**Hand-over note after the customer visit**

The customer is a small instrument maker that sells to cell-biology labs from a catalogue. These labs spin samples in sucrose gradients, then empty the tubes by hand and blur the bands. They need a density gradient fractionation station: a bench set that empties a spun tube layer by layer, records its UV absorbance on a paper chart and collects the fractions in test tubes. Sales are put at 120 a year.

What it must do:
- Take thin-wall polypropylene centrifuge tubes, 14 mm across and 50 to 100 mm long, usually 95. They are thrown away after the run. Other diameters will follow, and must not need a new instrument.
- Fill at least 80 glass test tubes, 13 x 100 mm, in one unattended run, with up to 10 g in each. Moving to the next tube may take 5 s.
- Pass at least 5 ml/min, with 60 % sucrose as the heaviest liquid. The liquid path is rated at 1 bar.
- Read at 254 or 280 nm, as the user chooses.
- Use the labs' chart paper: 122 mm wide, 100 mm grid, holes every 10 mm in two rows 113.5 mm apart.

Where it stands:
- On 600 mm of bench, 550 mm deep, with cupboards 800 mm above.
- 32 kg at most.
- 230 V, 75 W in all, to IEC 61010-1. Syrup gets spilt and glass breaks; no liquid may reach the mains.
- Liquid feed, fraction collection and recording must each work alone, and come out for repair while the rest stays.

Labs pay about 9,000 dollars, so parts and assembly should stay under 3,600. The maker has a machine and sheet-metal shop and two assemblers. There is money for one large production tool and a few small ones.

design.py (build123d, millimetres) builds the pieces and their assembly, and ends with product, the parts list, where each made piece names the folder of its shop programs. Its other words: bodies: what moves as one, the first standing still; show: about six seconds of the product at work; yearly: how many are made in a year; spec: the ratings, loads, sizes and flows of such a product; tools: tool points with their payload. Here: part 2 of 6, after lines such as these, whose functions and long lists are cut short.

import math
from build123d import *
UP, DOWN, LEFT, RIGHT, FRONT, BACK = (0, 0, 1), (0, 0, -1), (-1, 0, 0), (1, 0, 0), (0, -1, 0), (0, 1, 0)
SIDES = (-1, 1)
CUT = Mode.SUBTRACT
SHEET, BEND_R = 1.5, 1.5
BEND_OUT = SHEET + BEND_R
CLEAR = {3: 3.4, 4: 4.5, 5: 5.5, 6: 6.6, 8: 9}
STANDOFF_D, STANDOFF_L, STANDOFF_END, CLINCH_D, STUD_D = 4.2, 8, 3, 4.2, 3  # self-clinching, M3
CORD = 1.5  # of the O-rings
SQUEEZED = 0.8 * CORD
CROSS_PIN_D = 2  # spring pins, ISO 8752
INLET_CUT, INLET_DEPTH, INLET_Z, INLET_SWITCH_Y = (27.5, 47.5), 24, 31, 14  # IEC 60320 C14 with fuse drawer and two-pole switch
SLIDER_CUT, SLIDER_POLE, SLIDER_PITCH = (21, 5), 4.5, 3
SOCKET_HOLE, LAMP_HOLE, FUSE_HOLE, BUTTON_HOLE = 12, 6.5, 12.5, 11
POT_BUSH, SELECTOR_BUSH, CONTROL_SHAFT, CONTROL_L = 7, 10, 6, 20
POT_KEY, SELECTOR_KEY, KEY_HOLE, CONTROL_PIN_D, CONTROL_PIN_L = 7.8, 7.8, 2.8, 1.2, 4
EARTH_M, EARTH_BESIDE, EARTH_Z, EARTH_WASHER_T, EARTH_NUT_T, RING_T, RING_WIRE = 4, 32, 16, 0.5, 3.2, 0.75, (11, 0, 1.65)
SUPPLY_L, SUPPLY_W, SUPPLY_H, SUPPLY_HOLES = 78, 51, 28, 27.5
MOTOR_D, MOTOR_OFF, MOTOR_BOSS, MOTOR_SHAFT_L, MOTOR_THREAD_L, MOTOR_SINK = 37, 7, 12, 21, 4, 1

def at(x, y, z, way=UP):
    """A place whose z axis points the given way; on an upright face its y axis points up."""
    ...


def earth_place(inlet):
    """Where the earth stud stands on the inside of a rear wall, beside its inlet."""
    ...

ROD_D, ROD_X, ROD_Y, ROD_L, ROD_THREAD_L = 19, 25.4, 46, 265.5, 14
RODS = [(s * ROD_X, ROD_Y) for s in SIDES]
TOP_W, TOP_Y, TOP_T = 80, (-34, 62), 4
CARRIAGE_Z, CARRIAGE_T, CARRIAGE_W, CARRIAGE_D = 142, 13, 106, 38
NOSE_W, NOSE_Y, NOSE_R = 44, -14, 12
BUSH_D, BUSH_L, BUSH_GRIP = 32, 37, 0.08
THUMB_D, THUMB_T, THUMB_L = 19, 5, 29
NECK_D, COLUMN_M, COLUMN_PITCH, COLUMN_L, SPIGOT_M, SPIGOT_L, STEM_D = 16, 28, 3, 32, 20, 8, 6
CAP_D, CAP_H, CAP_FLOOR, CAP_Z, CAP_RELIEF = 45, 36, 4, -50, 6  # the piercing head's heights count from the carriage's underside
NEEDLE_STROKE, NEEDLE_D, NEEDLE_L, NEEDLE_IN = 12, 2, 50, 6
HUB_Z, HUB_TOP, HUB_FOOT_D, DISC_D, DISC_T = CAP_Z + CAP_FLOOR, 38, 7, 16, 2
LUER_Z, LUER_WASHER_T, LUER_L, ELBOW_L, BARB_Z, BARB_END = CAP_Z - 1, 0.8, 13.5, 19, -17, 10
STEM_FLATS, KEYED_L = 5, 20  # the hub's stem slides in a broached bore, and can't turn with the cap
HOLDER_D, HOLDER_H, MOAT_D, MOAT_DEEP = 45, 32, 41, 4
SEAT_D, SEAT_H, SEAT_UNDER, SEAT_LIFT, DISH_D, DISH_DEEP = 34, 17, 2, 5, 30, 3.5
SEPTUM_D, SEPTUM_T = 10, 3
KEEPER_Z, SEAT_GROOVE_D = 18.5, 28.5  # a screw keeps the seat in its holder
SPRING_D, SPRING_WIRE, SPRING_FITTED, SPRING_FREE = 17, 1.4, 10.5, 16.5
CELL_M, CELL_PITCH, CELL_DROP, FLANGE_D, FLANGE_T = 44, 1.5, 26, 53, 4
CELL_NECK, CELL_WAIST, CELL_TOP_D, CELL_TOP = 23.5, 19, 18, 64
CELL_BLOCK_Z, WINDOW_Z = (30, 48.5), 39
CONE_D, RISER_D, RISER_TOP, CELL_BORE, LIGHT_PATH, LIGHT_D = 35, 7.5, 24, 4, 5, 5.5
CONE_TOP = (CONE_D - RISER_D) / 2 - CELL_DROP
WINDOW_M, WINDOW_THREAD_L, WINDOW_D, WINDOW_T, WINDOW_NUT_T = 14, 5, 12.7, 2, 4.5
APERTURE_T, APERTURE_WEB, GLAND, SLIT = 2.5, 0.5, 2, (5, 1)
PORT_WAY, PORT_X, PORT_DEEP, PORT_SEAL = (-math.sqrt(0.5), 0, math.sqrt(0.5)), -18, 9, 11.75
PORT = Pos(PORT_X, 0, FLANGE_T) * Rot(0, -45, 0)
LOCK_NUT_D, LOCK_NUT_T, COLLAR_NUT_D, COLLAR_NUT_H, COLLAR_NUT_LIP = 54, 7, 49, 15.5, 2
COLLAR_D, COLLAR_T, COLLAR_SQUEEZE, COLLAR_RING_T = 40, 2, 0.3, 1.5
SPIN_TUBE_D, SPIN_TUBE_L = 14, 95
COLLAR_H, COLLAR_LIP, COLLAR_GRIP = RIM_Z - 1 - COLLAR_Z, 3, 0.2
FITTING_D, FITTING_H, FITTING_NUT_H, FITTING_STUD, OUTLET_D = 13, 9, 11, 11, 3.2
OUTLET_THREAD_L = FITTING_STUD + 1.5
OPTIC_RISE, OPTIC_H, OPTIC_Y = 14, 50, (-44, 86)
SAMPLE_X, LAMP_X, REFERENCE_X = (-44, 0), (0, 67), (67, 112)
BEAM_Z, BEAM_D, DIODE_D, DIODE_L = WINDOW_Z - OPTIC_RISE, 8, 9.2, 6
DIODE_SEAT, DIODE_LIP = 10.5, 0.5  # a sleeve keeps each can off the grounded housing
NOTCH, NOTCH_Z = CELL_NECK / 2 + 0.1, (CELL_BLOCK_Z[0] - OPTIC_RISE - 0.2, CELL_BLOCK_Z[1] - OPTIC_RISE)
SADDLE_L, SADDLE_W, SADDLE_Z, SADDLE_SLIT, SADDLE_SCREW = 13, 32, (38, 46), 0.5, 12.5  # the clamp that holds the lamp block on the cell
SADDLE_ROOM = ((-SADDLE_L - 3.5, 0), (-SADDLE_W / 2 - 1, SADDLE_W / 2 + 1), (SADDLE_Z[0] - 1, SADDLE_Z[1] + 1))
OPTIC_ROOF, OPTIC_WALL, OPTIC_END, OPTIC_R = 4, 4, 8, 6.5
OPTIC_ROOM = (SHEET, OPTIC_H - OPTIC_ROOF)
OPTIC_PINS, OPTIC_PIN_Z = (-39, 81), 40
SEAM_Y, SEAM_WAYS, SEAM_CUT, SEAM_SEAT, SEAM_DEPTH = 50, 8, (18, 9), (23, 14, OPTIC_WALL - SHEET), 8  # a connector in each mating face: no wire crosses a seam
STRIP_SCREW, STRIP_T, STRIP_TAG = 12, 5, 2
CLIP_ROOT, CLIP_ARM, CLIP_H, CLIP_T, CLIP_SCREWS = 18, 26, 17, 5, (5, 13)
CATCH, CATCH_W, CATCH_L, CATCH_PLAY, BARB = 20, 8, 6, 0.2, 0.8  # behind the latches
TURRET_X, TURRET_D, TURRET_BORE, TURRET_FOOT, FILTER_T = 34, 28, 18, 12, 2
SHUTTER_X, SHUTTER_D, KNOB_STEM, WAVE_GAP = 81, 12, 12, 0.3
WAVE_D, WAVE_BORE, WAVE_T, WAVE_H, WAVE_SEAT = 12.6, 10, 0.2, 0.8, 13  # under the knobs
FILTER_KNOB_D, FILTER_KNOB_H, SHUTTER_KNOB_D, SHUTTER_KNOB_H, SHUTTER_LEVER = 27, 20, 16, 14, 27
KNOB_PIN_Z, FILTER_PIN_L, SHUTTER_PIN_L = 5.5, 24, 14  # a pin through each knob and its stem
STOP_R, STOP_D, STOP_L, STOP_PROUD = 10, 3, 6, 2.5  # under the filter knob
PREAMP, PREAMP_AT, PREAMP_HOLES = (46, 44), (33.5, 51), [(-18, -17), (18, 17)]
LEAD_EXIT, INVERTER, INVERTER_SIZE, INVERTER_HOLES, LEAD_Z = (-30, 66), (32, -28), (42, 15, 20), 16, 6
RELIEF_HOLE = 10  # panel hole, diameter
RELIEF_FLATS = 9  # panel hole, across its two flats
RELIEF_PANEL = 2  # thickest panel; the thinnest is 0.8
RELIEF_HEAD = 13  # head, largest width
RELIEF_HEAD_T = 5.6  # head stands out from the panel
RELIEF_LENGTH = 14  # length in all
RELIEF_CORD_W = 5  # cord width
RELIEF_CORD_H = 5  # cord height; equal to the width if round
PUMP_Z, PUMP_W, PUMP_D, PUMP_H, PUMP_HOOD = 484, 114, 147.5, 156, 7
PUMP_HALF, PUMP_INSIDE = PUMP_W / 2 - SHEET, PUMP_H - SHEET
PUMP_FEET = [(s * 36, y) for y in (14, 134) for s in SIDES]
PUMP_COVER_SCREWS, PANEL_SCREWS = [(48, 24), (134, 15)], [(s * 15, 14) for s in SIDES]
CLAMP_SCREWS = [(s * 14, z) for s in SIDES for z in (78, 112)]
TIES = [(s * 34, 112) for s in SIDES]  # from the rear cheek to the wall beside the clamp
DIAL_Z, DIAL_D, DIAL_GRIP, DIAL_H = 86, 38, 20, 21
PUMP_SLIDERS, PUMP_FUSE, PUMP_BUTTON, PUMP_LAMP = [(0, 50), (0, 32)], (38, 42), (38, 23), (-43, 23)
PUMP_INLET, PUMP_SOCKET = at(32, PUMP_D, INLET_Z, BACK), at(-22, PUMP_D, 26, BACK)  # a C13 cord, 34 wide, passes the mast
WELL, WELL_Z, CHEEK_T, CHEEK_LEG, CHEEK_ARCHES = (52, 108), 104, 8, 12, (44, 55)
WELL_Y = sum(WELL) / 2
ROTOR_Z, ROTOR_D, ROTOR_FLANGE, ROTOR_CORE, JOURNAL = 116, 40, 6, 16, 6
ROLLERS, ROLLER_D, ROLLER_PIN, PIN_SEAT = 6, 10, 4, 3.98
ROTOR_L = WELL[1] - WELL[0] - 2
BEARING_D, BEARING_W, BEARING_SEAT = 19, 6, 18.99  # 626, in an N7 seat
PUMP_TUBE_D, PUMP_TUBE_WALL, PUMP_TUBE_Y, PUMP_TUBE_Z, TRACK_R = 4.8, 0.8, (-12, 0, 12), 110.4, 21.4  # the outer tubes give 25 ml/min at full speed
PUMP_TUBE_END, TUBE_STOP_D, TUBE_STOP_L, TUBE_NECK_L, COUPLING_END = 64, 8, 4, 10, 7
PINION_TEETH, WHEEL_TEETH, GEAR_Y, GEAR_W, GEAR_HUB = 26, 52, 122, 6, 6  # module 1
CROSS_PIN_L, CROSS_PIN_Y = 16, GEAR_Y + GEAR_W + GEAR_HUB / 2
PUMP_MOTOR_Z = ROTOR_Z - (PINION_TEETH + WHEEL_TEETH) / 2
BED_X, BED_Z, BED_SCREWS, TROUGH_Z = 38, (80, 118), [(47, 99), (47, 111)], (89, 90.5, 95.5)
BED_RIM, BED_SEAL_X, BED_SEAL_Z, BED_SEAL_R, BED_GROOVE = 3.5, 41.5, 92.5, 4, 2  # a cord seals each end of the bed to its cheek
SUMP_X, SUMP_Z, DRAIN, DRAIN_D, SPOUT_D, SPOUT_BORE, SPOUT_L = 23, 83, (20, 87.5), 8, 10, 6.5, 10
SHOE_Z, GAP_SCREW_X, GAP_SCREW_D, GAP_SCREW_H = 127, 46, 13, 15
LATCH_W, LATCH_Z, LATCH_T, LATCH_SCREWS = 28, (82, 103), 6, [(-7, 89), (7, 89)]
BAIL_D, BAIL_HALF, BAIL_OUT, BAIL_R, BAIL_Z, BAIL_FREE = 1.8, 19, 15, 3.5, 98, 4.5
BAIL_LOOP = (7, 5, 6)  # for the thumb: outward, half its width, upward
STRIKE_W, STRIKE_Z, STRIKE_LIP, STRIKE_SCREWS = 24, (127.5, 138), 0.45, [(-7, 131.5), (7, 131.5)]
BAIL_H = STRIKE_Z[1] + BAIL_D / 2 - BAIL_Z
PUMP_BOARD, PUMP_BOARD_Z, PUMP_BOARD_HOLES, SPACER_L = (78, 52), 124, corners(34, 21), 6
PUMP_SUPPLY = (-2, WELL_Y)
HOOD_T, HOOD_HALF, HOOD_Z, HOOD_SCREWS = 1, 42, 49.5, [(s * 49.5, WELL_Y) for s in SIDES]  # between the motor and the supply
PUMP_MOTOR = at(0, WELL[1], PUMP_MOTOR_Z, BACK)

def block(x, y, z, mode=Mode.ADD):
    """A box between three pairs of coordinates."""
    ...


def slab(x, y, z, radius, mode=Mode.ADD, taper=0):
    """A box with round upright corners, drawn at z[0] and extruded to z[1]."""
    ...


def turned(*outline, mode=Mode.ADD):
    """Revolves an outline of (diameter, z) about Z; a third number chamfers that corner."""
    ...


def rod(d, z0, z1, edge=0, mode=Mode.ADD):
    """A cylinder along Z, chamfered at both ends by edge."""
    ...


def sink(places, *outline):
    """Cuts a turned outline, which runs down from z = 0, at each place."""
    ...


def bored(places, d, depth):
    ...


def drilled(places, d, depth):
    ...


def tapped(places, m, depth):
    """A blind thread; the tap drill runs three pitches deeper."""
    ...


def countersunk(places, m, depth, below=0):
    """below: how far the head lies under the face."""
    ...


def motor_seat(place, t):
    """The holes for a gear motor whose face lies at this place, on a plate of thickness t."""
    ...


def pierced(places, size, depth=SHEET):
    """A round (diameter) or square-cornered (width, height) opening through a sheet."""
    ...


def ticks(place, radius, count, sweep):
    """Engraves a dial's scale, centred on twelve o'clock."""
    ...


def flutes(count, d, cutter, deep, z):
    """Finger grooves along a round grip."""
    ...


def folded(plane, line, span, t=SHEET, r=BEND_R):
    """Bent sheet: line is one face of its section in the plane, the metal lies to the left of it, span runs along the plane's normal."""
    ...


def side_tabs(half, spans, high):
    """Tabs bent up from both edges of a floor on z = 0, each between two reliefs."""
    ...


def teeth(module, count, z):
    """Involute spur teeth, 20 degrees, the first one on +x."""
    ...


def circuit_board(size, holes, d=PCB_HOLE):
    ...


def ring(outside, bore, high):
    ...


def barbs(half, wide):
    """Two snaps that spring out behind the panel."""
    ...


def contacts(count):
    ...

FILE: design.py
def make_top_plate():
    with BuildPart() as plate:
        slab((-TOP_W / 2, TOP_W / 2), TOP_Y, (0, TOP_T), 2)
        pierced([Pos(0, 0, TOP_T)], CELL_M + 0.4, TOP_T)
        countersunk([Pos(x, y, TOP_T) for x, y in RODS], 6, TOP_T)
    return plate.part


def make_carriage():
    front, rear = ROD_Y - CARRIAGE_D / 2, ROD_Y + CARRIAGE_D / 2
    with BuildPart() as carriage:
        with BuildSketch() as plan:
            half = [(NOSE_W / 2, NOSE_Y), (NOSE_W / 2, front), (CARRIAGE_W / 2, front), (CARRIAGE_W / 2, rear)]
            Polygon(*half, *[(-x, y) for x, y in half[::-1]], align=None)
            fillet([v for v in plan.vertices() if abs(v.Y - front) < 0.1 and abs(v.X) < NOSE_W], NOSE_R)
            with Locations((0, NOSE_Y)):
                SlotCenterToCenter(-2 * NOSE_Y, NECK_D + 0.1, rotation=90, mode=CUT)
            with Locations(*RODS):
                Circle(BUSH_D / 2, mode=CUT)
        extrude(amount=CARRIAGE_T)
        bored([at(NOSE_W / 2, 0, CARRIAGE_T / 2, RIGHT)], 5, NOSE_W / 2)
        bored([at(s * CARRIAGE_W / 2, ROD_Y, CARRIAGE_T / 2, (s, 0, 0)) for s in SIDES], 5, CARRIAGE_W / 2 - ROD_X)  # the left one, for a set screw
    return carriage.part


def make_carriage_bush():
    bore, outside = ROD_D + 0.2, BUSH_D + BUSH_GRIP
    with BuildPart() as bush:
        turned((bore, -BUSH_L / 2, 0.5), (outside, -BUSH_L / 2, 0.6), (outside, BUSH_L / 2, 0.6), (bore, BUSH_L / 2, 0.5))
        bored([at(outside / 2, 0, 0, RIGHT)], 5.5, outside / 2)
    return bush.part


def make_thumbscrew():
    """Its tip is at z = 0; the head is knurled."""
    with BuildPart() as screw:
        turned((0, 0), (5, 0, 0.6), (5, THUMB_L - 6), (4, THUMB_L - 6), (4, THUMB_L - 4), (8, THUMB_L - 4), (8, THUMB_L),
               (THUMB_D, THUMB_L, 0.5), (THUMB_D, THUMB_L + THUMB_T, 0.5), (0, THUMB_L + THUMB_T))
    return screw.part


def make_centre_column():
    top, bore, keyed = CARRIAGE_T + SPIGOT_L, STEM_FLATS + 0.1, KEYED_L - COLUMN_L
    with BuildPart() as column:
        turned((bore, -COLUMN_L, 1.2), (COLUMN_M, -COLUMN_L, 1.8), (COLUMN_M, 0), (NECK_D, 0), (NECK_D, CARRIAGE_T + 0.1),
               (SPIGOT_M, CARRIAGE_T + 0.1), (SPIGOT_M, top, 1), (8.5, top), (8.5, keyed + 1), (bore, keyed))
        slab((-STEM_D / 2 - 0.05, STEM_D / 2 + 0.05), (-bore / 2, bore / 2), (-COLUMN_L, keyed + 1), 0, CUT)
    return column.part


def make_bottom_cap():
    with BuildPart() as cap:
        turned((HUB_FOOT_D + 0.2, 0), (CAP_D, 0, 1), (CAP_D, CAP_H, 1), (COLUMN_M, CAP_H), (COLUMN_M, CAP_FLOOR + CAP_RELIEF),
               (COLUMN_M + 0.4, CAP_FLOOR + CAP_RELIEF), (COLUMN_M + 0.4, CAP_FLOOR), (HUB_FOOT_D + 0.2, CAP_FLOOR))
        flutes(10, CAP_D, 10, 1.8, (0, 20))
    return cap.part


def make_needle_hub():
    """The disc lies on the cap's floor at z = 0; the stem's two flats hold it still while the cap turns."""
    foot = LUER_Z + LUER_WASHER_T - HUB_Z
    with BuildPart() as hub:
        turned((0, foot), (HUB_FOOT_D, foot, 0.3), (HUB_FOOT_D, 0), (DISC_D, 0), (DISC_D, DISC_T), (STEM_D, DISC_T), (STEM_D, HUB_TOP, 0.5), (0, HUB_TOP))
        sink([at(0, 0, foot, DOWN)], (4, 0), (4, -8), (3.3, -8), (3.3, -33), (0, -34))
        bored([Pos(0, 0, HUB_TOP)], NEEDLE_D + 0.05, 12)
        for s in SIDES:
            block((-STEM_D, STEM_D), (s * STEM_FLATS / 2, s * STEM_D), (DISC_T, HUB_TOP), CUT)
    return hub.part


def make_needle():
    with BuildPart() as needle:
        turned((1.4, 0), (NEEDLE_D, 0), (NEEDLE_D, NEEDLE_L - 3.5), (0, NEEDLE_L), (0, NEEDLE_L - 4), (1.4, NEEDLE_L - 4))
        bored([at(NEEDLE_D, 0, NEEDLE_L - 5, RIGHT)], 0.8, 2 * NEEDLE_D)
    return needle.part


def make_luer_fitting():
    """Female Luer lock, ISO 80369-7, 6% taper."""
    with BuildPart() as luer:
        turned((2, 6), (4, 6, 0.4), (4, 0), (9, 0), (9, -3), (6.5, -3), (6.5, -12), (7.8, -12), (7.8, -LUER_L), (4.3, -LUER_L), (3.8, -5), (2, -5))
    return luer.part


def make_luer_elbow():
    """Male Luer lock, in the female fitting's coordinates; its barb takes the line from the pump."""
    with BuildPart() as elbow:
        turned((0, -ELBOW_L), (5, -ELBOW_L, 0.5), (5, -15), (10, -15, 0.4), (10, -9), (7.8, -9), (7.8, -14), (4.3, -14), (4.3, -LUER_L), (3.9, -6.7), (0, -6.7))
        with Locations(at(0, BARB_END / 2, BARB_Z, BACK)):
            Cylinder(1, BARB_END)
        rod(1.2, BARB_Z - 0.8, 0, mode=CUT)
        bored([at(0, BARB_END, BARB_Z, BACK)], 1.2, BARB_END)
    return elbow.part


def make_bottom_holder():
    bore = SEAT_D + 0.2
    with BuildPart() as holder:
        turned((SPIGOT_M, 0), (HOLDER_D, 0, 1), (HOLDER_D, HOLDER_H, 0.5), (MOAT_D, HOLDER_H), (MOAT_D, HOLDER_H - MOAT_DEEP),
               (bore, HOLDER_H - MOAT_DEEP, 0.5), (bore, SPIGOT_L), (SPIGOT_M, SPIGOT_L))
        bored([at(0, HOLDER_D / 2, KEEPER_Z, BACK)], 3, 8)
    return holder.part


def make_septum_seat():
    recess, dish = SPRING_FITTED - SEAT_UNDER, SEAT_H - DISH_DEEP
    keeper = KEEPER_Z - SPIGOT_L - SEAT_UNDER
    low, high = keeper - 1.5 - SEAT_LIFT, keeper + 2 + SEAT_UNDER
    with BuildPart() as seat:
        turned((SPRING_D + 1, 0), (SEAT_D, 0, 0.6), (SEAT_D, low), (SEAT_GROOVE_D, low), (SEAT_GROOVE_D, high), (SEAT_D, high), (SEAT_D, SEAT_H, 0.5), (DISH_D, SEAT_H), (SEPTUM_D, dish), (SEPTUM_D, dish - SEPTUM_T),
               (3, dish - SEPTUM_T), (3, recess), (SPRING_D + 1, recess))
    return seat.part


def make_septum():
    with BuildPart() as septum:
        turned((1.5, 0), (SEPTUM_D + 0.2, 0), (SEPTUM_D + 0.2, SEPTUM_T), (1.5, SEPTUM_T))
    return septum.part


def make_seat_spring():
    return ring(SPRING_D, SPRING_D - 2 * SPRING_WIRE, SPRING_FITTED)


def make_spin_tube():
    with BuildPart() as tube:
        for d, mode in ((SPIN_TUBE_D, Mode.ADD), (SPIN_TUBE_D - 1, CUT)):
            with Locations((0, 0, SPIN_TUBE_D / 2)):
                Sphere(d / 2, arc_size2=0, align=(Align.CENTER, Align.CENTER, Align.MAX), mode=mode)
            rod(d, SPIN_TUBE_D / 2, SPIN_TUBE_L, mode=mode)
        rod(NEEDLE_D + 0.05, -1, 2, mode=CUT)  # the puncture
    return tube.part


# Flow cell


def make_cell_body():
    low, high = CELL_BLOCK_Z
    half, root = CELL_NECK / 2, CELL_M - 2.2
    with BuildPart() as cell:
        turned((CONE_D, -CELL_DROP), (CELL_M, -CELL_DROP, 1), (CELL_M, -3), (root, -3), (root, 0), (FLANGE_D, 0), (FLANGE_D, FLANGE_T, 0.5),
               (CELL_NECK, FLANGE_T), (CELL_NECK, 18), (CELL_WAIST, 18), (CELL_WAIST, 21.5), (CELL_NECK, 21.5), (CELL_NECK, low - 3), (CELL_WAIST, low - 3),
               (CELL_WAIST, high - 1), (CELL_TOP_D, high - 1), (CELL_TOP_D, CELL_TOP, 0.5), (CELL_BORE, CELL_TOP), (CELL_BORE, RISER_TOP + 1.05),
               (RISER_D, RISER_TOP), (RISER_D, CONE_TOP))
        block((-half, half), (-half, half), CELL_BLOCK_Z)
        rod(CELL_BORE, low, high, mode=CUT)
        tapped([Pos(0, 0, CELL_TOP)], 6, OUTLET_THREAD_L)
        bored([Pos(0, 0, CELL_TOP)], 6 + 2 * CORD, SQUEEZED)
        floor = half - LIGHT_PATH / 2
        sink([at(s * half, 0, WINDOW_Z, (s, 0, 0)) for s in SIDES], (WINDOW_M, 0), (WINDOW_M, -WINDOW_THREAD_L), (WINDOW_M - 1, -WINDOW_THREAD_L), (WINDOW_M - 1, -floor),
             (LIGHT_D, -floor), (LIGHT_D, -half), (0, -half))
        tapped([PORT * Pos(0, 0, 4)], 6, PORT_DEEP + 4)
        bored([PORT], 2, 25)
    return cell.part


def make_locking_nut():
    with BuildPart() as nut:
        turned((CELL_M, 0), (LOCK_NUT_D, 0, 0.4), (LOCK_NUT_D, LOCK_NUT_T, 0.4), (CELL_M, LOCK_NUT_T))
        flutes(12, LOCK_NUT_D, 12, 1.5, (0, LOCK_NUT_T))
    return nut.part


def make_collar_nut():
    lip, room = COLLAR_NUT_LIP, CELL_M + 0.3
    with BuildPart() as nut:
        turned((32.5, 0), (COLLAR_NUT_D, 0, 0.8), (COLLAR_NUT_D, COLLAR_NUT_H, 0.4), (CELL_M, COLLAR_NUT_H), (CELL_M, lip + 3), (room, lip + 3), (room, lip), (32.5, lip))
        flutes(12, COLLAR_NUT_D, 12, 0.7, (0, COLLAR_NUT_H))
    return nut.part


def make_collar():
    """It fills the cell's cone, and its lip grips the tube just under the rim, so that neither liquid nor air lodges beside the tube."""
    foot = CONE_D - 2 * (COLLAR_SQUEEZE - COLLAR_GRIP)
    tip, lip, bore = foot - 2 * (COLLAR_H - COLLAR_T), SPIN_TUBE_D - 2 * COLLAR_GRIP, SPIN_TUBE_D + 0.2
    with BuildPart() as collar:
        turned((bore, 0), (COLLAR_D, 0), (COLLAR_D, COLLAR_T), (foot, COLLAR_T), (tip, COLLAR_H), (lip, COLLAR_H), (lip, COLLAR_H - COLLAR_LIP), (bore, COLLAR_H - COLLAR_LIP - 2))
    return collar.part


def make_collar_ring():
    return ring(COLLAR_D + 2, SPIN_TUBE_D + 1, COLLAR_RING_T)


def make_aperture():
    """The cell's one slit, Its nose stops on the window, and its cone crushes the O-ring, which keeps the slit level, against window and bore."""
    outside = WINDOW_M - 1.1
    with BuildPart() as aperture:
        turned((0, 0), (outside, 0, GLAND), (outside, APERTURE_T), (7, APERTURE_T), (7, APERTURE_WEB), (0, APERTURE_WEB))
        with BuildSketch():
            SlotOverall(*SLIT)
        extrude(amount=APERTURE_WEB, mode=CUT)
    return aperture.part


def make_window_ring():
    """Crushes the O-ring on the lamp's side, and passes the whole beam."""
    with BuildPart() as gland:
        turned((LIGHT_D, 0), (WINDOW_M - 1.1, 0, GLAND), (WINDOW_M - 1.1, APERTURE_T), (LIGHT_D, APERTURE_T))
    return gland.part


def make_window_nut():
    with BuildPart() as nut:
        turned((LIGHT_D, 0), (WINDOW_M, 0, 0.6), (WINDOW_M, WINDOW_NUT_T, 0.6), (LIGHT_D, WINDOW_NUT_T))
        with BuildSketch(Plane.XY.offset(WINDOW_NUT_T)):
            SlotOverall(10.5, 2)
        extrude(amount=-1.5, mode=CUT)
    return nut.part


def spanner_flats(z):
    for s in SIDES:
        block((-FITTING_D, FITTING_D), (s * 5.5, s * FITTING_D), z, CUT)


def make_lead_connector():
    top = FITTING_H + 7
    with BuildPart() as connector:
        turned((2, -FITTING_STUD), (6, -FITTING_STUD, 0.6), (6, -1.5), (4.6, -1.5), (4.6, 0), (FITTING_D, 0, 0.4), (FITTING_D, FITTING_H, 0.4), (6.6, FITTING_H), (6.6, FITTING_H + 1.5),
               (8, FITTING_H + 1.5), (8, top, 0.6), (4.5, top, 0.8), (4.5, top - 4), (2, top - 4.75))
        spanner_flats((0, FITTING_H))
    return connector.part


def make_ferrule():
    """The nut drives its cone into the connector's mouth at z = 0, which closes it on the line."""
    with BuildPart() as ferrule:
        turned((OUTLET_D, -3.5), (4.4, -3.5), (4.4, -0.85), (6.1, 0), (6.1, 2.5, 0.5), (OUTLET_D, 2.5))
    return ferrule.part


def make_connector_nut():
    room = FITTING_NUT_H - 2
    with BuildPart() as nut:
        turned((8, 0), (FITTING_D, 0, 0.4), (FITTING_D, FITTING_NUT_H, 0.8), (OUTLET_D + 0.2, FITTING_NUT_H), (OUTLET_D + 0.2, room), (7, room), (7, room - 2), (8, room - 2))
        spanner_flats((0, FITTING_NUT_H))
    return nut.part


def make_port_plug():
    """Shuts the top-entry port while the tube is pierced from below."""
    nose, end = SQUEEZED / 2 - PORT_SEAL, 0.5 - PORT_DEEP
    with BuildPart() as plug:
        turned((0, nose), (4.8, nose), (4.8, end), (6, end + 0.6), (6, 2), (4.6, 2), (4.6, 4), (7, 4), (7, 8, 0.8), (0, 8))
    return plug.part


# Optical unit


def floor_screws(x):
    return [(sum(x) / 2, y) for y in (OPTIC_Y[0] + OPTIC_END / 2, OPTIC_Y[1] - OPTIC_END / 2)]


def latch_places():
    """On the seams of the front and the rear face: z points out, x away from the lamp block."""
    return [at(x, y, BEAM_Z, way) * Rot(0, 0, 90 + 90 * s * way[1]) for y, way in zip(OPTIC_Y, (FRONT, BACK)) for x, s in zip(LAMP_X, SIDES)]


def seam_place(x, way):
    """The floor of a connector's seat in the mating face at x."""
    return at(x, SEAM_Y, BEAM_Z, way) * Pos(0, 0, -SEAM_SEAT[2])


def optical_block(x, mating, pin_hole=4.1):
    """What the three blocks share: floor screws, the latches' catches and screws, and dowel holes and a connector's seat in each mating face."""
    block(x, OPTIC_Y, (SHEET, OPTIC_H))
    tapped([at(*p, SHEET, DOWN) for p in floor_screws(x)], 3, 6)
    for face, way in mating:
        drilled([at(face, y, OPTIC_PIN_Z, way) for y in OPTIC_PINS], pin_hole, 7)
        for size, deep in ((SEAM_SEAT[:2], SEAM_SEAT[2]), (SEAM_CUT, -OPTIC_WALL)):
            with BuildSketch(Plane(seam_place(face, way))) as seat:
                RectangleRounded(*size, 2.1)
            extrude(seat.sketch, amount=deep, mode=CUT)
    for place in latch_places():
        with BuildSketch(Plane(place * Pos(CATCH + CATCH_L / 2, 0))) as catch:
            RectangleRounded(CATCH_L, CATCH_W + 5, 2)
        extrude(catch.sketch, amount=-BARB - 0.5, mode=CUT)
        tapped([place * Pos(-back, 0) for back in CLIP_SCREWS], 3, 7.5)


def cell_notch(play):
    """Two blocks close round the cell, and its square window block is caught between them; play: round the cell's top."""
    block((-NOTCH, NOTCH), (-NOTCH - 3, NOTCH + 3), NOTCH_Z, CUT)
    rod(CELL_NECK + 0.1, 0, NOTCH_Z[0], mode=CUT)
    rod(CELL_TOP_D + play, 0, OPTIC_H, mode=CUT)


def saddle_screws(x):
    return [at(x, s * SADDLE_SCREW, sum(SADDLE_Z) / 2, LEFT) for s in SIDES]


def make_cell_clamp():
    """Two screws draw it and the lamp block round the cell's top, so that the unit stays put when an outer block is pulled."""
    with BuildPart() as clamp:
        block((-SADDLE_L, -SADDLE_SLIT), (-SADDLE_W / 2, SADDLE_W / 2), SADDLE_Z)
        rod(CELL_TOP_D, *SADDLE_Z, mode=CUT)
        bored(saddle_screws(-SADDLE_L), CLEAR[3], SADDLE_L)
    return clamp.part


def make_diode_sleeve():
    """The photodiode's window lies against the lip at z = 0."""
    outside, bore, end = DIODE_SEAT - 0.1, DIODE_D + 0.1, DIODE_L + DIODE_LIP
    with BuildPart() as sleeve:
        turned((BEAM_D, -DIODE_LIP), (outside, -DIODE_LIP, 0.2), (outside, end), (bore, end), (bore, 0), (BEAM_D, 0))
    return sleeve.part


def sensor_pocket(narrow, wide):
    front, rear = OPTIC_Y[0] + OPTIC_END, OPTIC_Y[1] - OPTIC_END
    with BuildSketch(Plane.XY.offset(SHEET)) as plan:
        Polygon((narrow[0], front), (narrow[1], front), (narrow[1], 20), (wide, 20), (wide, rear), (narrow[0], rear), align=None)
        fillet(plan.vertices(), OPTIC_R)
    extrude(plan.sketch, amount=OPTIC_ROOM[1] - SHEET, dir=UP, mode=CUT)


def stem_bore(x):
    bored([Pos(x, 0, OPTIC_H)], WAVE_SEAT, WAVE_H - WAVE_GAP)
    bored([Pos(x, 0, OPTIC_H)], CONTROL_SHAFT + 0.1, OPTIC_ROOF)


def side_screws():
    """On the sample block's left face: two for the tag strip, then one for the ground tag."""
    return [at(SAMPLE_X[0], y, z, LEFT) for y, z in ((0, BEAM_Z - STRIP_SCREW), (0, BEAM_Z + STRIP_SCREW), (SEAM_Y, BEAM_Z))]


def make_sample_block():
    with BuildPart() as sample:
        optical_block(SAMPLE_X, [(0, RIGHT)])
        cell_notch(0.4)
        (floor, face), wide, high = SADDLE_ROOM
        with BuildSketch(Plane(at(face, 0, sum(high) / 2, RIGHT))):  # room for the clamp and its screws' heads
            RectangleRounded(wide[1] - wide[0], high[1] - high[0], 2.1)
        extrude(amount=floor - face, mode=CUT)
        sensor_pocket((SAMPLE_X[0] + OPTIC_WALL, -22), -OPTIC_WALL)
        bored([at(0, 0, BEAM_Z, RIGHT)], DIODE_SEAT, 25)
        countersunk(side_screws(), 3, OPTIC_WALL)
    return sample.part


def make_lamp_block():
    inside = (LAMP_X[0] + OPTIC_WALL, LAMP_X[1] - OPTIC_WALL)
    with BuildPart() as lamp:
        optical_block(LAMP_X, [(LAMP_X[0], LEFT), (LAMP_X[1], RIGHT)], 3.98)
        cell_notch(0)
        tapped(saddle_screws(LAMP_X[0]), 3, 8)
        slab(inside, (22, OPTIC_Y[1] - OPTIC_END), OPTIC_ROOM, OPTIC_R, CUT)
        slab(inside, (OPTIC_Y[0] + OPTIC_END, -20), OPTIC_ROOM, OPTIC_R, CUT)
        bored([at(TURRET_X, 0, SHEET, DOWN)], TURRET_D + 0.4, OPTIC_ROOM[1] - SHEET)
        stem_bore(TURRET_X)
        bored([Pos(TURRET_X, -STOP_R, OPTIC_H)], STOP_D - 0.02, OPTIC_ROOF)
        block((TURRET_X - 7, TURRET_X + 7), (-30, 0), (SHEET, TURRET_FOOT - 2), CUT)  # the lamp's high-voltage leads
        block((inside[1] - 13, inside[1]), (-29, 30), (SHEET, TURRET_FOOT - 2), CUT)  # 12 V to the inverter
        bored([at(LAMP_X[1], 0, BEAM_Z, RIGHT)], BEAM_D, LAMP_X[1])
    return lamp.part


def make_reference_block():
    with BuildPart() as reference:
        optical_block(REFERENCE_X, [(REFERENCE_X[0], LEFT)])
        sensor_pocket((REFERENCE_X[1] - OPTIC_WALL, 94), REFERENCE_X[0] + OPTIC_WALL)
        bored([at(SHUTTER_X, 0, SHEET, DOWN)], SHUTTER_D + 0.2, OPTIC_ROOM[1] - SHEET)
        stem_bore(SHUTTER_X)
        bored([at(REFERENCE_X[0], 0, BEAM_Z, LEFT)], DIODE_SEAT, 30)
    return reference.part


def optical_floor(x):
    block(x, OPTIC_Y, (0, SHEET))
    pierced([Pos(*p, SHEET) for p in floor_screws(x)], CLEAR[3])
    pierced([Pos(0, 0, SHEET)], CELL_NECK + 0.5)


def make_sample_floor():
    with BuildPart() as floor:
        optical_floor(SAMPLE_X)
        with BuildSketch(Pos(*LEAD_EXIT)):
            Circle(RELIEF_HOLE / 2)
            Rectangle(RELIEF_HOLE, RELIEF_FLATS, mode=Mode.INTERSECT)
        extrude(amount=SHEET, mode=CUT)
    return floor.part


def make_lamp_floor():
    with BuildPart() as floor:
        optical_floor(LAMP_X)
        pierced([Pos(TURRET_X, 0, SHEET)] + [Pos(INVERTER[0] + s * INVERTER_HOLES, INVERTER[1], SHEET) for s in SIDES], CLEAR[3])
        pierced([Pos(PREAMP_AT[0] + x, PREAMP_AT[1] + y, SHEET) for x, y in PREAMP_HOLES], STANDOFF_D)
    return floor.part


def make_reference_floor():
    with BuildPart() as floor:
        optical_floor(REFERENCE_X)
    return floor.part


def make_latch_clip():
    """Screwed to the lamp block; the next block slides under the arm until the barb drops into its catch."""
    with BuildPart() as clip:
        block((-CLIP_ROOT, CLIP_ARM), (-CLIP_H / 2, CLIP_H / 2), (0, CLIP_T))
        block((-1, CATCH - 2), (-CLIP_H / 2, CLIP_H / 2), (0, CLIP_T - 2.2), CUT)
        block((CATCH + 4, CLIP_ARM), (-CLIP_H / 2, CLIP_H / 2), (0, 1.5), CUT)  # for a fingernail
        with BuildSketch(Plane.XZ):
            Polygon((CATCH + CATCH_PLAY, 0), (CATCH + CATCH_PLAY, -BARB), (CATCH + 2, -BARB), (CATCH + 4, 0), align=None)
        extrude(amount=CATCH_W / 2, both=True)
        countersunk([Pos(-back, 0, CLIP_T) for back in CLIP_SCREWS], 3, CLIP_T)
    return clip.part


def knob_pin_hole(z, across):
    bored([at(0, across / 2, z + KNOB_PIN_Z, BACK)], CROSS_PIN_D, across)


def make_filter_turret():
    """Four filters round the lamp: one pair for 254 nm, one for 280 nm."""
    roof = OPTIC_ROOM[1]
    with BuildPart() as turret:
        turned((TURRET_BORE, TURRET_FOOT), (TURRET_D, TURRET_FOOT, 0.5), (TURRET_D, roof, 0.5), (CONTROL_SHAFT, roof), (CONTROL_SHAFT, OPTIC_H + KNOB_STEM, 0.5),
               (0, OPTIC_H + KNOB_STEM), (0, roof - 4), (TURRET_BORE, roof - 4))
        bored([Rot(0, 0, a) * at(TURRET_D / 2, 0, BEAM_Z, RIGHT) for a in range(0, 360, 90)], BEAM_D + 0.1, TURRET_D / 2)
        knob_pin_hole(OPTIC_H + WAVE_GAP, CONTROL_SHAFT)
    return turret.part


def make_shutter():
    roof = OPTIC_ROOM[1]
    with BuildPart() as shutter:
        turned((0, 15), (SHUTTER_D, 15, 0.5), (SHUTTER_D, roof, 0.5), (CONTROL_SHAFT, roof), (CONTROL_SHAFT, OPTIC_H + KNOB_STEM, 0.5), (0, OPTIC_H + KNOB_STEM))
        bored([at(SHUTTER_D / 2, 0, BEAM_Z, RIGHT)], 6, SHUTTER_D)
        knob_pin_hole(OPTIC_H + WAVE_GAP, CONTROL_SHAFT)
    return shutter.part


def make_filter_knob():
    with BuildPart() as knob:
        turned((0, 0), (FILTER_KNOB_D, 0, 0.5), (FILTER_KNOB_D, 10, 1), (20, 10), (20, FILTER_KNOB_H - 2, 1), (8, FILTER_KNOB_H - 2), (8, FILTER_KNOB_H, 0.5), (0, FILTER_KNOB_H))
        drilled([at(0, 0, 0, DOWN)], CONTROL_SHAFT + 0.1, KNOB_STEM)
        knob_pin_hole(0, FILTER_KNOB_D)
        flutes(6, 20, 8, 1.5, (10, FILTER_KNOB_H))
        with BuildSketch():  # a quarter turn between the stops
            SlotArc(CenterArc((0, 0), STOP_R, 180, 90), STOP_D + 0.2)
        extrude(amount=STOP_PROUD, mode=CUT)
    return knob.part


def make_shutter_knob():
    with BuildPart() as knob:
        rod(SHUTTER_KNOB_D, 0, SHUTTER_KNOB_H)
        slab((-SHUTTER_LEVER, 0), (-5, 5), (0, 2), 3)
        bored([at(0, 0, 0, DOWN)], CONTROL_SHAFT + 0.1, KNOB_STEM)
        knob_pin_hole(0, SHUTTER_KNOB_D)
    return knob.part


def make_mercury_lamp():
    with BuildPart() as lamp:
        turned((0, 0), (14, 0), (14, 9), (9, 9), (9, 36, 2), (0, 36))
        bored([at(0, 0, 0, DOWN)], 3, 5)
    return lamp.part

def make_relief_bushing():
    tail, corner = RELIEF_LENGTH - RELIEF_HEAD_T, min(RELIEF_CORD_W, RELIEF_CORD_H) / 2 - 0.01
    with BuildPart() as bushing:
        Cylinder(RELIEF_HOLE / 2 - 0.1, RELIEF_PANEL + 0.1, align=(Align.CENTER, Align.CENTER, Align.MAX))
        with Locations((0, 0, -tail)):
            Cone(RELIEF_HOLE / 2 - 0.9, RELIEF_HOLE / 2 + 0.5, tail - RELIEF_PANEL - 0.1, align=(Align.CENTER, Align.CENTER, Align.MIN))  # snaps behind the panel
        Box(2 * RELIEF_HOLE, RELIEF_FLATS - 0.2, 2 * RELIEF_LENGTH, mode=Mode.INTERSECT)
        with BuildSketch():
            Circle(RELIEF_HEAD / 2)
            Rectangle(RELIEF_HEAD, RELIEF_FLATS + 2.4, mode=Mode.INTERSECT)
        extrude(amount=RELIEF_HEAD_T)
        fillet(bushing.faces().sort_by(Axis.Z)[-1].edges(), 0.8)
        with BuildSketch(Plane.XY.offset(-tail)):
            RectangleRounded(RELIEF_CORD_W, RELIEF_CORD_H, corner)
        extrude(amount=RELIEF_LENGTH, mode=Mode.SUBTRACT)
        for y, z in ((0.5, -tail), (-0.5, -0.35 * tail), (0.5, 0.4 * RELIEF_HEAD_T)):
            with BuildSketch(Plane.XY.offset(z)):
                with Locations((0, y)):
                    RectangleRounded(RELIEF_CORD_W, RELIEF_CORD_H, corner)
            extrude(amount=0.4 * tail, mode=Mode.SUBTRACT)  # what stays between are the ridges that bend and grip the cord
        with Locations((0, 0, -tail)):
            Box(2 * RELIEF_HOLE, 0.3, tail, align=(Align.CENTER, Align.CENTER, Align.MIN), mode=Mode.SUBTRACT)  # split between the halves
        with Locations((0, 0, 0)):
            Box(RELIEF_HEAD, 0.3, RELIEF_HEAD_T, align=(Align.MAX, Align.CENTER, Align.MIN), mode=Mode.SUBTRACT)  # the other side of the head is the hinge
    return bushing.part


def make_inverter():
    long, thick, high = INVERTER_SIZE
    with BuildPart() as inverter:
        slab((-long / 2, long / 2), (-thick / 2, thick / 2), (0, high), 2)
        bored([at(s * INVERTER_HOLES, 0, 0, DOWN) for s in SIDES], 3, 5)
    return inverter.part


def seam_connector(male):
    """It snaps into its seat at z = 0, and floats there; the dowels enter before its nose does."""
    (w, h), (flange_w, flange_h, high) = SEAM_CUT, SEAM_SEAT
    with BuildPart() as connector:
        slab((0.5 - flange_w / 2, flange_w / 2 - 0.5), (0.5 - flange_h / 2, flange_h / 2 - 0.5), (0, high - 0.1), 2.1)
        slab((0.15 - w / 2, w / 2 - 0.15), (0.15 - h / 2, h / 2 - 0.15), (-SEAM_DEPTH, 0), 2.1)
        barbs(w / 2, h / 2)
        for x, _ in contacts(SEAM_WAYS):
            block((x - 0.4, x + 0.4), (-1.4, 1.4), (-SEAM_DEPTH - 6, -SEAM_DEPTH))
        if male:
            slab((-7.5, 7.5), (-3, 3), (0, high + 5), 1.5)
        else:
            slab((-7.6, 7.6), (-3.1, 3.1), (high - 5.5, high), 1.5, CUT)
    return connector.part


def make_tag_strip():
    """Its back lies on z = 0."""
    with BuildPart() as strip:
        slab((-4, 4), (-STRIP_SCREW - 4, STRIP_SCREW + 4), (0, STRIP_T), 1)
        bored([Pos(0, s * STRIP_SCREW, STRIP_T) for s in SIDES], 3, STRIP_T)
        for s in SIDES:
            block((s * STRIP_TAG - 0.2, s * STRIP_TAG + 0.2), (-1.5, 1.5), (STRIP_T, STRIP_T + 3))
    return strip.part


def make_preamp_board():
    return circuit_board(PREAMP, PREAMP_HOLES)


# Peristaltic pump


def make_pump_chassis():
    with BuildPart() as chassis:
        folded(Plane.YZ, [(1, 0), (PUMP_D, 0), (PUMP_D, PUMP_INSIDE - BEND_R)], (-PUMP_HALF, PUMP_HALF))
        y, z = PUMP_COVER_SCREWS[1]
        side_tabs(PUMP_HALF, [(y - 12, y + 6)], z + 7)
        pierced([at(s * PUMP_HALF, y, z, (s, 0, 0)) for s in SIDES] + [Pos(x, y, SHEET) for x, y in PUMP_FEET[2:]], CLINCH_D)
        pierced([Pos(x, y, SHEET) for x, y in PUMP_FEET[:2] + PANEL_SCREWS + HOOD_SCREWS] + [Pos(PUMP_SUPPLY[0] + s * SUPPLY_HOLES, WELL_Y, SHEET) for s in SIDES], CLEAR[3])
        pierced([Pos(x, y, SHEET) for x, y in cheek_feet()] + [at(x, PUMP_D, z, BACK) for x, z in CLAMP_SCREWS + TIES], CLEAR[4])
        pierced([PUMP_INLET], INLET_CUT)
        pierced([PUMP_SOCKET], SOCKET_HOLE)
        pierced([earth_place(PUMP_INLET)], EARTH_M)
        pierced([at(x, PUMP_D, 135, BACK) for x in range(-36, 37, 9)], (3, 18))  # vents
    return chassis.part


def make_supply_hood():
    """Roofs the supply and its terminals from cheek to cheek; air passes through its open ends."""
    half = [(HOOD_HALF, HOOD_Z), (HOOD_HALF, SHEET), (PUMP_HALF - 0.5, SHEET)]
    with BuildPart() as hood:
        folded(Plane.XZ, [(-x, z) for x, z in half[::-1]] + half, (0.5 - WELL[1], -0.5 - WELL[0]), HOOD_T, HOOD_T)
        pierced([Pos(x, y, SHEET + HOOD_T) for x, y in HOOD_SCREWS], CLINCH_D, HOOD_T)
    return hood.part


def cheek_feet():
    return [(s * (PUMP_HALF - CHEEK_LEG / 2), y) for y in (WELL[0] - CHEEK_T / 2, WELL[1] + CHEEK_T / 2) for s in SIDES]


def make_pump_panel():
    """Its upper flange butts on the front cheek."""
    face = lambda x, z: at(x, 0, z, FRONT)
    with BuildPart() as panel:
        folded(Plane.YZ, [(WELL[0] - CHEEK_T - 0.2, PUMP_INSIDE), (0, PUMP_INSIDE), (0, SHEET), (24, SHEET)], (0.3 - PUMP_HALF, PUMP_HALF - 0.3))
        for s in SIDES:  # clears the covers' bends
            block((s * (PUMP_HALF - 2), s * PUMP_HALF), (0, WELL[0]), (PUMP_INSIDE - BEND_OUT - 1, PUMP_INSIDE), CUT)
        pierced([Pos(x, y, 2 * SHEET) for x, y in PUMP_FEET[:2] + PANEL_SCREWS], CLINCH_D)
        for place, size in ((face(0, DIAL_Z), POT_BUSH + 0.3), (face(-POT_KEY, DIAL_Z), KEY_HOLE), (face(*PUMP_FUSE), FUSE_HOLE),
                            (face(*PUMP_BUTTON), BUTTON_HOLE), (face(*PUMP_LAMP), LAMP_HOLE)):
            pierced([place], size)
        pierced([face(*p) for p in PUMP_SLIDERS], SLIDER_CUT)
        ticks(face(0, DIAL_Z), DIAL_D / 2 + 1, 21, 300)
    return panel.part


def pump_cover():
    with BuildPart() as cover:
        folded(Plane.XZ, [(PUMP_W / 2, -2), (PUMP_W / 2, PUMP_H), (0.1, PUMP_H)], (-PUMP_D - 1, PUMP_HOOD))
        block((0, PUMP_W), WELL, (WELL_Z, PUMP_H), CUT)
        pierced([at(PUMP_W / 2, y, z, RIGHT) for y, z in PUMP_COVER_SCREWS + [(WELL_Y + y, z) for y, z in LATCH_SCREWS]], CLEAR[3])
    return cover.part


def make_right_pump_cover():
    with BuildPart() as cover:
        add(pump_cover())
        pierced([at(PUMP_W / 2, WELL_Y + DRAIN[0], DRAIN[1], RIGHT)], SPOUT_D + 2)
    return cover.part


def make_left_pump_cover():
    with BuildPart() as cover:
        add(mirror(pump_cover(), Plane.YZ, mode=Mode.PRIVATE))
    return cover.part


def cheek(inner, outer, seat, relief, arch):
    """A plate across the pump between y = inner and y = outer, with the rotor's bearing seat in its inner face; the relief clears the bearing's inner ring."""
    inward, outward = (BACK, FRONT) if inner > outer else (FRONT, BACK)
    leg = PUMP_HALF - CHEEK_LEG
    with BuildSketch(Plane(at(0, inner, 0, inward))) as plate:
        Polygon((-PUMP_HALF, SHEET), (-leg, SHEET), (-leg, arch), (leg, arch), (leg, SHEET), (PUMP_HALF, SHEET), (PUMP_HALF, PUMP_INSIDE), (-PUMP_HALF, PUMP_INSIDE), align=None)
        fillet([v for v in plate.vertices() if abs(v.Y - arch) < 0.1], 6)
        fillet(plate.vertices().group_by(Axis.Y)[-1], 2)
    extrude(plate.sketch, amount=CHEEK_T, dir=outward)
    sink([at(0, inner, ROTOR_Z, inward)], (BEARING_SEAT, 0), (BEARING_SEAT, -seat), (BEARING_D - 3, -seat), (BEARING_D - 3, -relief), (0, -relief))
    bored([at(s * x, inner, z, inward) for s in SIDES for x, z in BED_SCREWS], CLEAR[3], CHEEK_T)
    tapped([at(x, (inner + outer) / 2, SHEET, DOWN) for x, _ in cheek_feet()[:2]], 4, 8)


def make_front_cheek():
    """The bearing's seat and the board's threads are blind, so that nothing leads from the well to the board."""
    inner, outer = WELL[0], WELL[0] - CHEEK_T
    with BuildPart() as plate:
        cheek(inner, outer, BEARING_W + 0.3, BEARING_W + 0.8, CHEEK_ARCHES[0])
        bored([at(0, inner, PUMP_MOTOR_Z - MOTOR_OFF, BACK)], MOTOR_D + 3, CHEEK_T)
        tapped([at(x, outer, PUMP_BOARD_Z + z, FRONT) for x, z in PUMP_BOARD_HOLES], 3, 5)
        tapped([at(s * PUMP_HALF, *PUMP_COVER_SCREWS[0], (s, 0, 0)) for s in SIDES], 3, 6)
    return plate.part


def make_rear_cheek():
    with BuildPart() as plate:
        cheek(WELL[1], WELL[1] + CHEEK_T, BEARING_W, CHEEK_T, CHEEK_ARCHES[1])
        motor_seat(PUMP_MOTOR, CHEEK_T)
        bored([at(x, WELL[1], z, FRONT) for x, z in TIES], 4, CHEEK_T)
    return plate.part


def roller_places():
    return PolarLocations((ROTOR_D - ROLLER_D) / 2, ROLLERS, 30).locations


def make_pump_rotor():
    """Its middle is at z = 0; the long journal carries the gear wheel."""
    end, inner, tail = ROTOR_L / 2, ROTOR_L / 2 - ROTOR_FLANGE, GEAR_Y + GEAR_W + GEAR_HUB + 1 - WELL_Y
    nose, seat = -end - 1 - BEARING_W, JOURNAL + 0.007  # m5
    with BuildPart() as rotor:
        turned((0, nose), (seat, nose, 0.4), (seat, -end - 1), (9, -end - 1), (9, -end), (ROTOR_D, -end, 0.4), (ROTOR_D, -inner), (ROTOR_CORE, -inner),
               (ROTOR_CORE, inner), (ROTOR_D, inner), (ROTOR_D, end, 0.4), (9, end), (9, end + 1), (seat, end + 1), (seat, end + 1 + BEARING_W),
               (JOURNAL - 0.02, end + 2 + BEARING_W), (JOURNAL - 0.02, tail, 0.4), (0, tail))
        bored([p * Pos(0, 0, end) for p in roller_places()], PIN_SEAT, ROTOR_L)
        bored([at(0, JOURNAL / 2, CROSS_PIN_Y - WELL_Y, BACK)], CROSS_PIN_D, JOURNAL)
    return rotor.part


def make_pump_roller():
    half, bore = ROTOR_L / 2 - ROTOR_FLANGE - 0.3, ROLLER_PIN + 0.1
    with BuildPart() as roller:
        turned((bore, -half), (ROLLER_D, -half, 0.5), (ROLLER_D, half, 0.5), (bore, half))
    return roller.part


def spur_gear(count, hub_d, hub_z, cross_hole):
    """Module 1; the teeth stand on z = 0, and the hub's cross hole (diameter, depth) is on +y."""
    with BuildPart() as gear:
        teeth(1, count, (0, GEAR_W))
        rod(hub_d, *hub_z)
        rod(JOURNAL, -GEAR_HUB, GEAR_W + GEAR_HUB, mode=CUT)
        bored([at(0, hub_d / 2, sum(hub_z) / 2, BACK)], *cross_hole)
    return gear.part


def make_pump_pinion():
    return spur_gear(PINION_TEETH, 14, (0.5 - GEAR_HUB, 0), (3, 7))


def make_pump_wheel():
    return spur_gear(WHEEL_TEETH, CROSS_PIN_L, (GEAR_W, GEAR_W + GEAR_HUB), (CROSS_PIN_D, CROSS_PIN_L))


def bed_ends():
    """The middle of the upper edge of each end of the bed, whose y counts from the middle of the well."""
    return [at(0, s * (WELL[1] - WELL_Y), BED_Z[1], (0, s, 0)) for s in SIDES]


def bed_seal_way():
    """Down one wall, along the trough's rim and up the other wall."""
    low = BED_SEAL_Z - BED_Z[1]
    with BuildLine() as way:
        FilletPolyline((-BED_SEAL_X, -BED_GROOVE), (-BED_SEAL_X, low), (BED_SEAL_X, low), (BED_SEAL_X, -BED_GROOVE), radius=BED_SEAL_R)
    return way.wire()


def make_tube_bed():
    """Its y counts from the middle of the well. Three slots a side guide the tubes; the trough keeps a leak off motor and supply, and leads it by a sump to the spout on the right."""
    half, top, (under, floor, rim) = (WELL[1] - WELL[0]) / 2, BED_Z[1], TROUGH_Z
    with BuildPart() as bed:
        block((-PUMP_HALF, PUMP_HALF), (-half, half), BED_Z)
        block((-BED_X, BED_X), (-half, half), (rim, top), CUT)
        slab((-BED_X, BED_X), (BED_RIM - half, half - BED_RIM), (floor, rim), 6.5, CUT)
        slab((SUMP_X, BED_X), (BED_RIM - half, half - BED_RIM), (SUMP_Z, floor), 6.5, CUT)
        block((-20, 20), (-half, half), (BED_Z[0], under), CUT)  # over the motor
        for y in PUMP_TUBE_Y:
            block((-PUMP_HALF, PUMP_HALF), (y - 2.2, y + 2.2), (PUMP_TUBE_Z - PUMP_TUBE_D / 2, top), CUT)
        bored([Pos(s * GAP_SCREW_X, 0, top) for s in SIDES], 8.2, 2)
        bored([at(PUMP_HALF, *DRAIN, RIGHT)], DRAIN_D, PUMP_HALF - BED_X + 6)
        with BuildSketch(*map(Plane, bed_ends())):
            SlotArc(bed_seal_way(), BED_GROOVE)
        extrude(amount=-SQUEEZED, mode=CUT)
        tapped([at(side * x, s * half, z, (0, s, 0)) for side in SIDES for s in SIDES for x, z in BED_SCREWS], 3, 9)
        tapped([at(s * PUMP_HALF, y, z, (s, 0, 0)) for s in SIDES for y, z in LATCH_SCREWS], 3, 9.5)
    return bed.part


def make_drain_spout():
    """Its shoulder lies on the bed at z = 0; the groove makes a leak drip off clear of the cover."""
    shank = DRAIN_D + 0.08
    with BuildPart() as spout:
        turned((SPOUT_BORE, -8), (shank, -8, 0.3), (shank, 0), (SPOUT_D, 0), (SPOUT_D, SPOUT_L - 4), (SPOUT_D - 1.5, SPOUT_L - 4), (SPOUT_D - 1.5, SPOUT_L - 2),
               (SPOUT_D, SPOUT_L - 2), (SPOUT_D, SPOUT_L, 0.5), (SPOUT_BORE, SPOUT_L))
    return spout.part


def make_pressure_shoe():
    half = (WELL[1] - WELL[0]) / 2 - 0.2
    with BuildPart() as shoe:
        with BuildSketch(Plane.XZ) as section:
            with Locations((0, (SHOE_Z + PUMP_H) / 2)):
                Rectangle(PUMP_W, PUMP_H - SHOE_Z)
            fillet(section.vertices().group_by(Axis.Y)[-1], BEND_OUT)
            with Locations((0, ROTOR_Z)):
                Circle(TRACK_R, mode=CUT)
            fillet([v for v in section.vertices() if abs(v.Y - SHOE_Z) < 0.1 and abs(v.X) < TRACK_R], 3)
        extrude(amount=half, both=True)
        sink([Pos(s * GAP_SCREW_X, 0, PUMP_H) for s in SIDES], (8.5, 0), (8.5, -13), (8, -13), (8, SHOE_Z - PUMP_H), (0, SHOE_Z - PUMP_H))
        tapped([at(s * PUMP_W / 2, y, z, (s, 0, 0)) for s in SIDES for y, z in STRIKE_SCREWS], 3, 7)
    return shoe.part


def make_gap_screw():
    """Its tip stands on the tube bed at z = 0 and sets the gap between rollers and shoe."""
    neck = PUMP_H + 1 - BED_Z[1] + 2
    with BuildPart() as screw:
        turned((0, 0), (8, 0, 0.8), (8, 30), (6.4, 30), (6.4, 33), (8, 33), (8, neck), (GAP_SCREW_D, neck, 0.5), (GAP_SCREW_D, neck + GAP_SCREW_H, 1), (0, neck + GAP_SCREW_H))
    return screw.part


def make_latch_block():
    """Its back lies on the cover at x = 0; the bail turns in the groove."""
    with BuildPart() as latch:
        block((0, LATCH_T), (-LATCH_W / 2, LATCH_W / 2), LATCH_Z)
        block((0, BAIL_D + 0.2), (-LATCH_W / 2, LATCH_W / 2), (BAIL_Z - BAIL_D / 2, BAIL_Z + BAIL_D / 2 + 0.1), CUT)
        bored([at(LATCH_T, y, z, RIGHT) for y, z in LATCH_SCREWS], CLEAR[3], LATCH_T)
    return latch.part


def make_strike():
    """Its back lies on the shoe at x = 0. The bail climbs the outer ramp, and drops behind the lip."""
    low, seat = STRIKE_Z
    with BuildPart() as strike:
        with BuildSketch(Plane.XZ):
            Polygon((0, low), (LATCH_T, low), (LATCH_T, seat - 1.35), (4.2, seat - 0.2), (2.7, seat + STRIKE_LIP), (0, seat - 0.35), align=None)
        extrude(amount=STRIKE_W / 2, both=True)
        bored([at(LATCH_T, y, z, RIGHT) for y, z in STRIKE_SCREWS], CLEAR[3], LATCH_T)
    return strike.part


def bail_corners():
    out, half, up = BAIL_LOOP
    side = [(0, 1, 0), (0, BAIL_HALF, 0), (BAIL_OUT, BAIL_HALF, BAIL_H / 2), (0, BAIL_HALF, BAIL_H), (0, half, BAIL_H)]
    return side + [(out, 0, BAIL_H + up)] + [(x, -y, z) for x, y, z in side[::-1]]


def make_bail():
    """Its kinked legs are the spring that holds the shoe down with 47 N; a thumb on the loop in its top bar works it."""
    points = [Vector(p) for p in bail_corners()]
    edges, start = [], points[0]
    for before, corner, after in zip(points, points[1:], points[2:]):
        a, b = (before - corner).normalized(), (after - corner).normalized()
        half = math.radians(a.get_angle(b)) / 2
        reach = BAIL_R / math.tan(half)
        crown = corner + (a + b).normalized() * (BAIL_R / math.sin(half) - BAIL_R)
        edges += [Edge.make_line(start, corner + a * reach), Edge.make_three_point_arc(corner + a * reach, crown, corner + b * reach)]
        start = corner + b * reach
    with BuildPart() as bail:
        with BuildSketch(Plane(points[0], z_dir=BACK)):
            Circle(BAIL_D / 2)
        sweep(path=Wire([*edges, Edge.make_line(start, points[-1])]))
    return bail.part


def two_stop_tube(d):
    """Its two stops lie against the bed, so that the rollers can't draw it in, and their necks stick in the bed's slots."""
    wrap, bend = TRACK_R - d / 2, 10
    rise = PUMP_TUBE_Z + bend - ROTOR_Z
    reach, end = math.sqrt((wrap + bend) ** 2 - rise ** 2), PUMP_TUBE_END
    meet = (reach * wrap / (wrap + bend), ROTOR_Z + rise * wrap / (wrap + bend))
    with BuildPart() as tube:
        with BuildLine(Plane.XZ) as way:
            for s in SIDES:
                Line((s * end, PUMP_TUBE_Z), (s * reach, PUMP_TUBE_Z))
                TangentArc((s * reach, PUMP_TUBE_Z), (s * meet[0], meet[1]), tangent=(-s, 0))
            ThreePointArc((-meet[0], meet[1]), (0, ROTOR_Z + wrap), meet)
        with BuildSketch(Plane((-end, 0, PUMP_TUBE_Z), z_dir=RIGHT)):
            Circle(d / 2)
            Circle(d / 2 - PUMP_TUBE_WALL, mode=CUT)
        sweep(path=way.wire())
        with Locations(*[at(s * PUMP_HALF, 0, PUMP_TUBE_Z, (s, 0, 0)) for s in SIDES]):
            add(ring(TUBE_STOP_D, d - 0.5, TUBE_STOP_L))
            if d < PUMP_TUBE_D:
                with Locations((0, 0, -TUBE_NECK_L)):
                    add(ring(PUMP_TUBE_D, d - 0.5, TUBE_NECK_L))
    return tube.part


def make_tube_coupling():
    """One barb sticks in the pump tube, which ends at z = 0."""
    with BuildPart() as coupling:
        turned((1.2, -6), (1.6, -6), (2.1, -3), (1.8, -3), (1.8, 0), (5, 0), (5, 1), (2, 1), (2, COUPLING_END), (1.2, COUPLING_END))
    return coupling.part
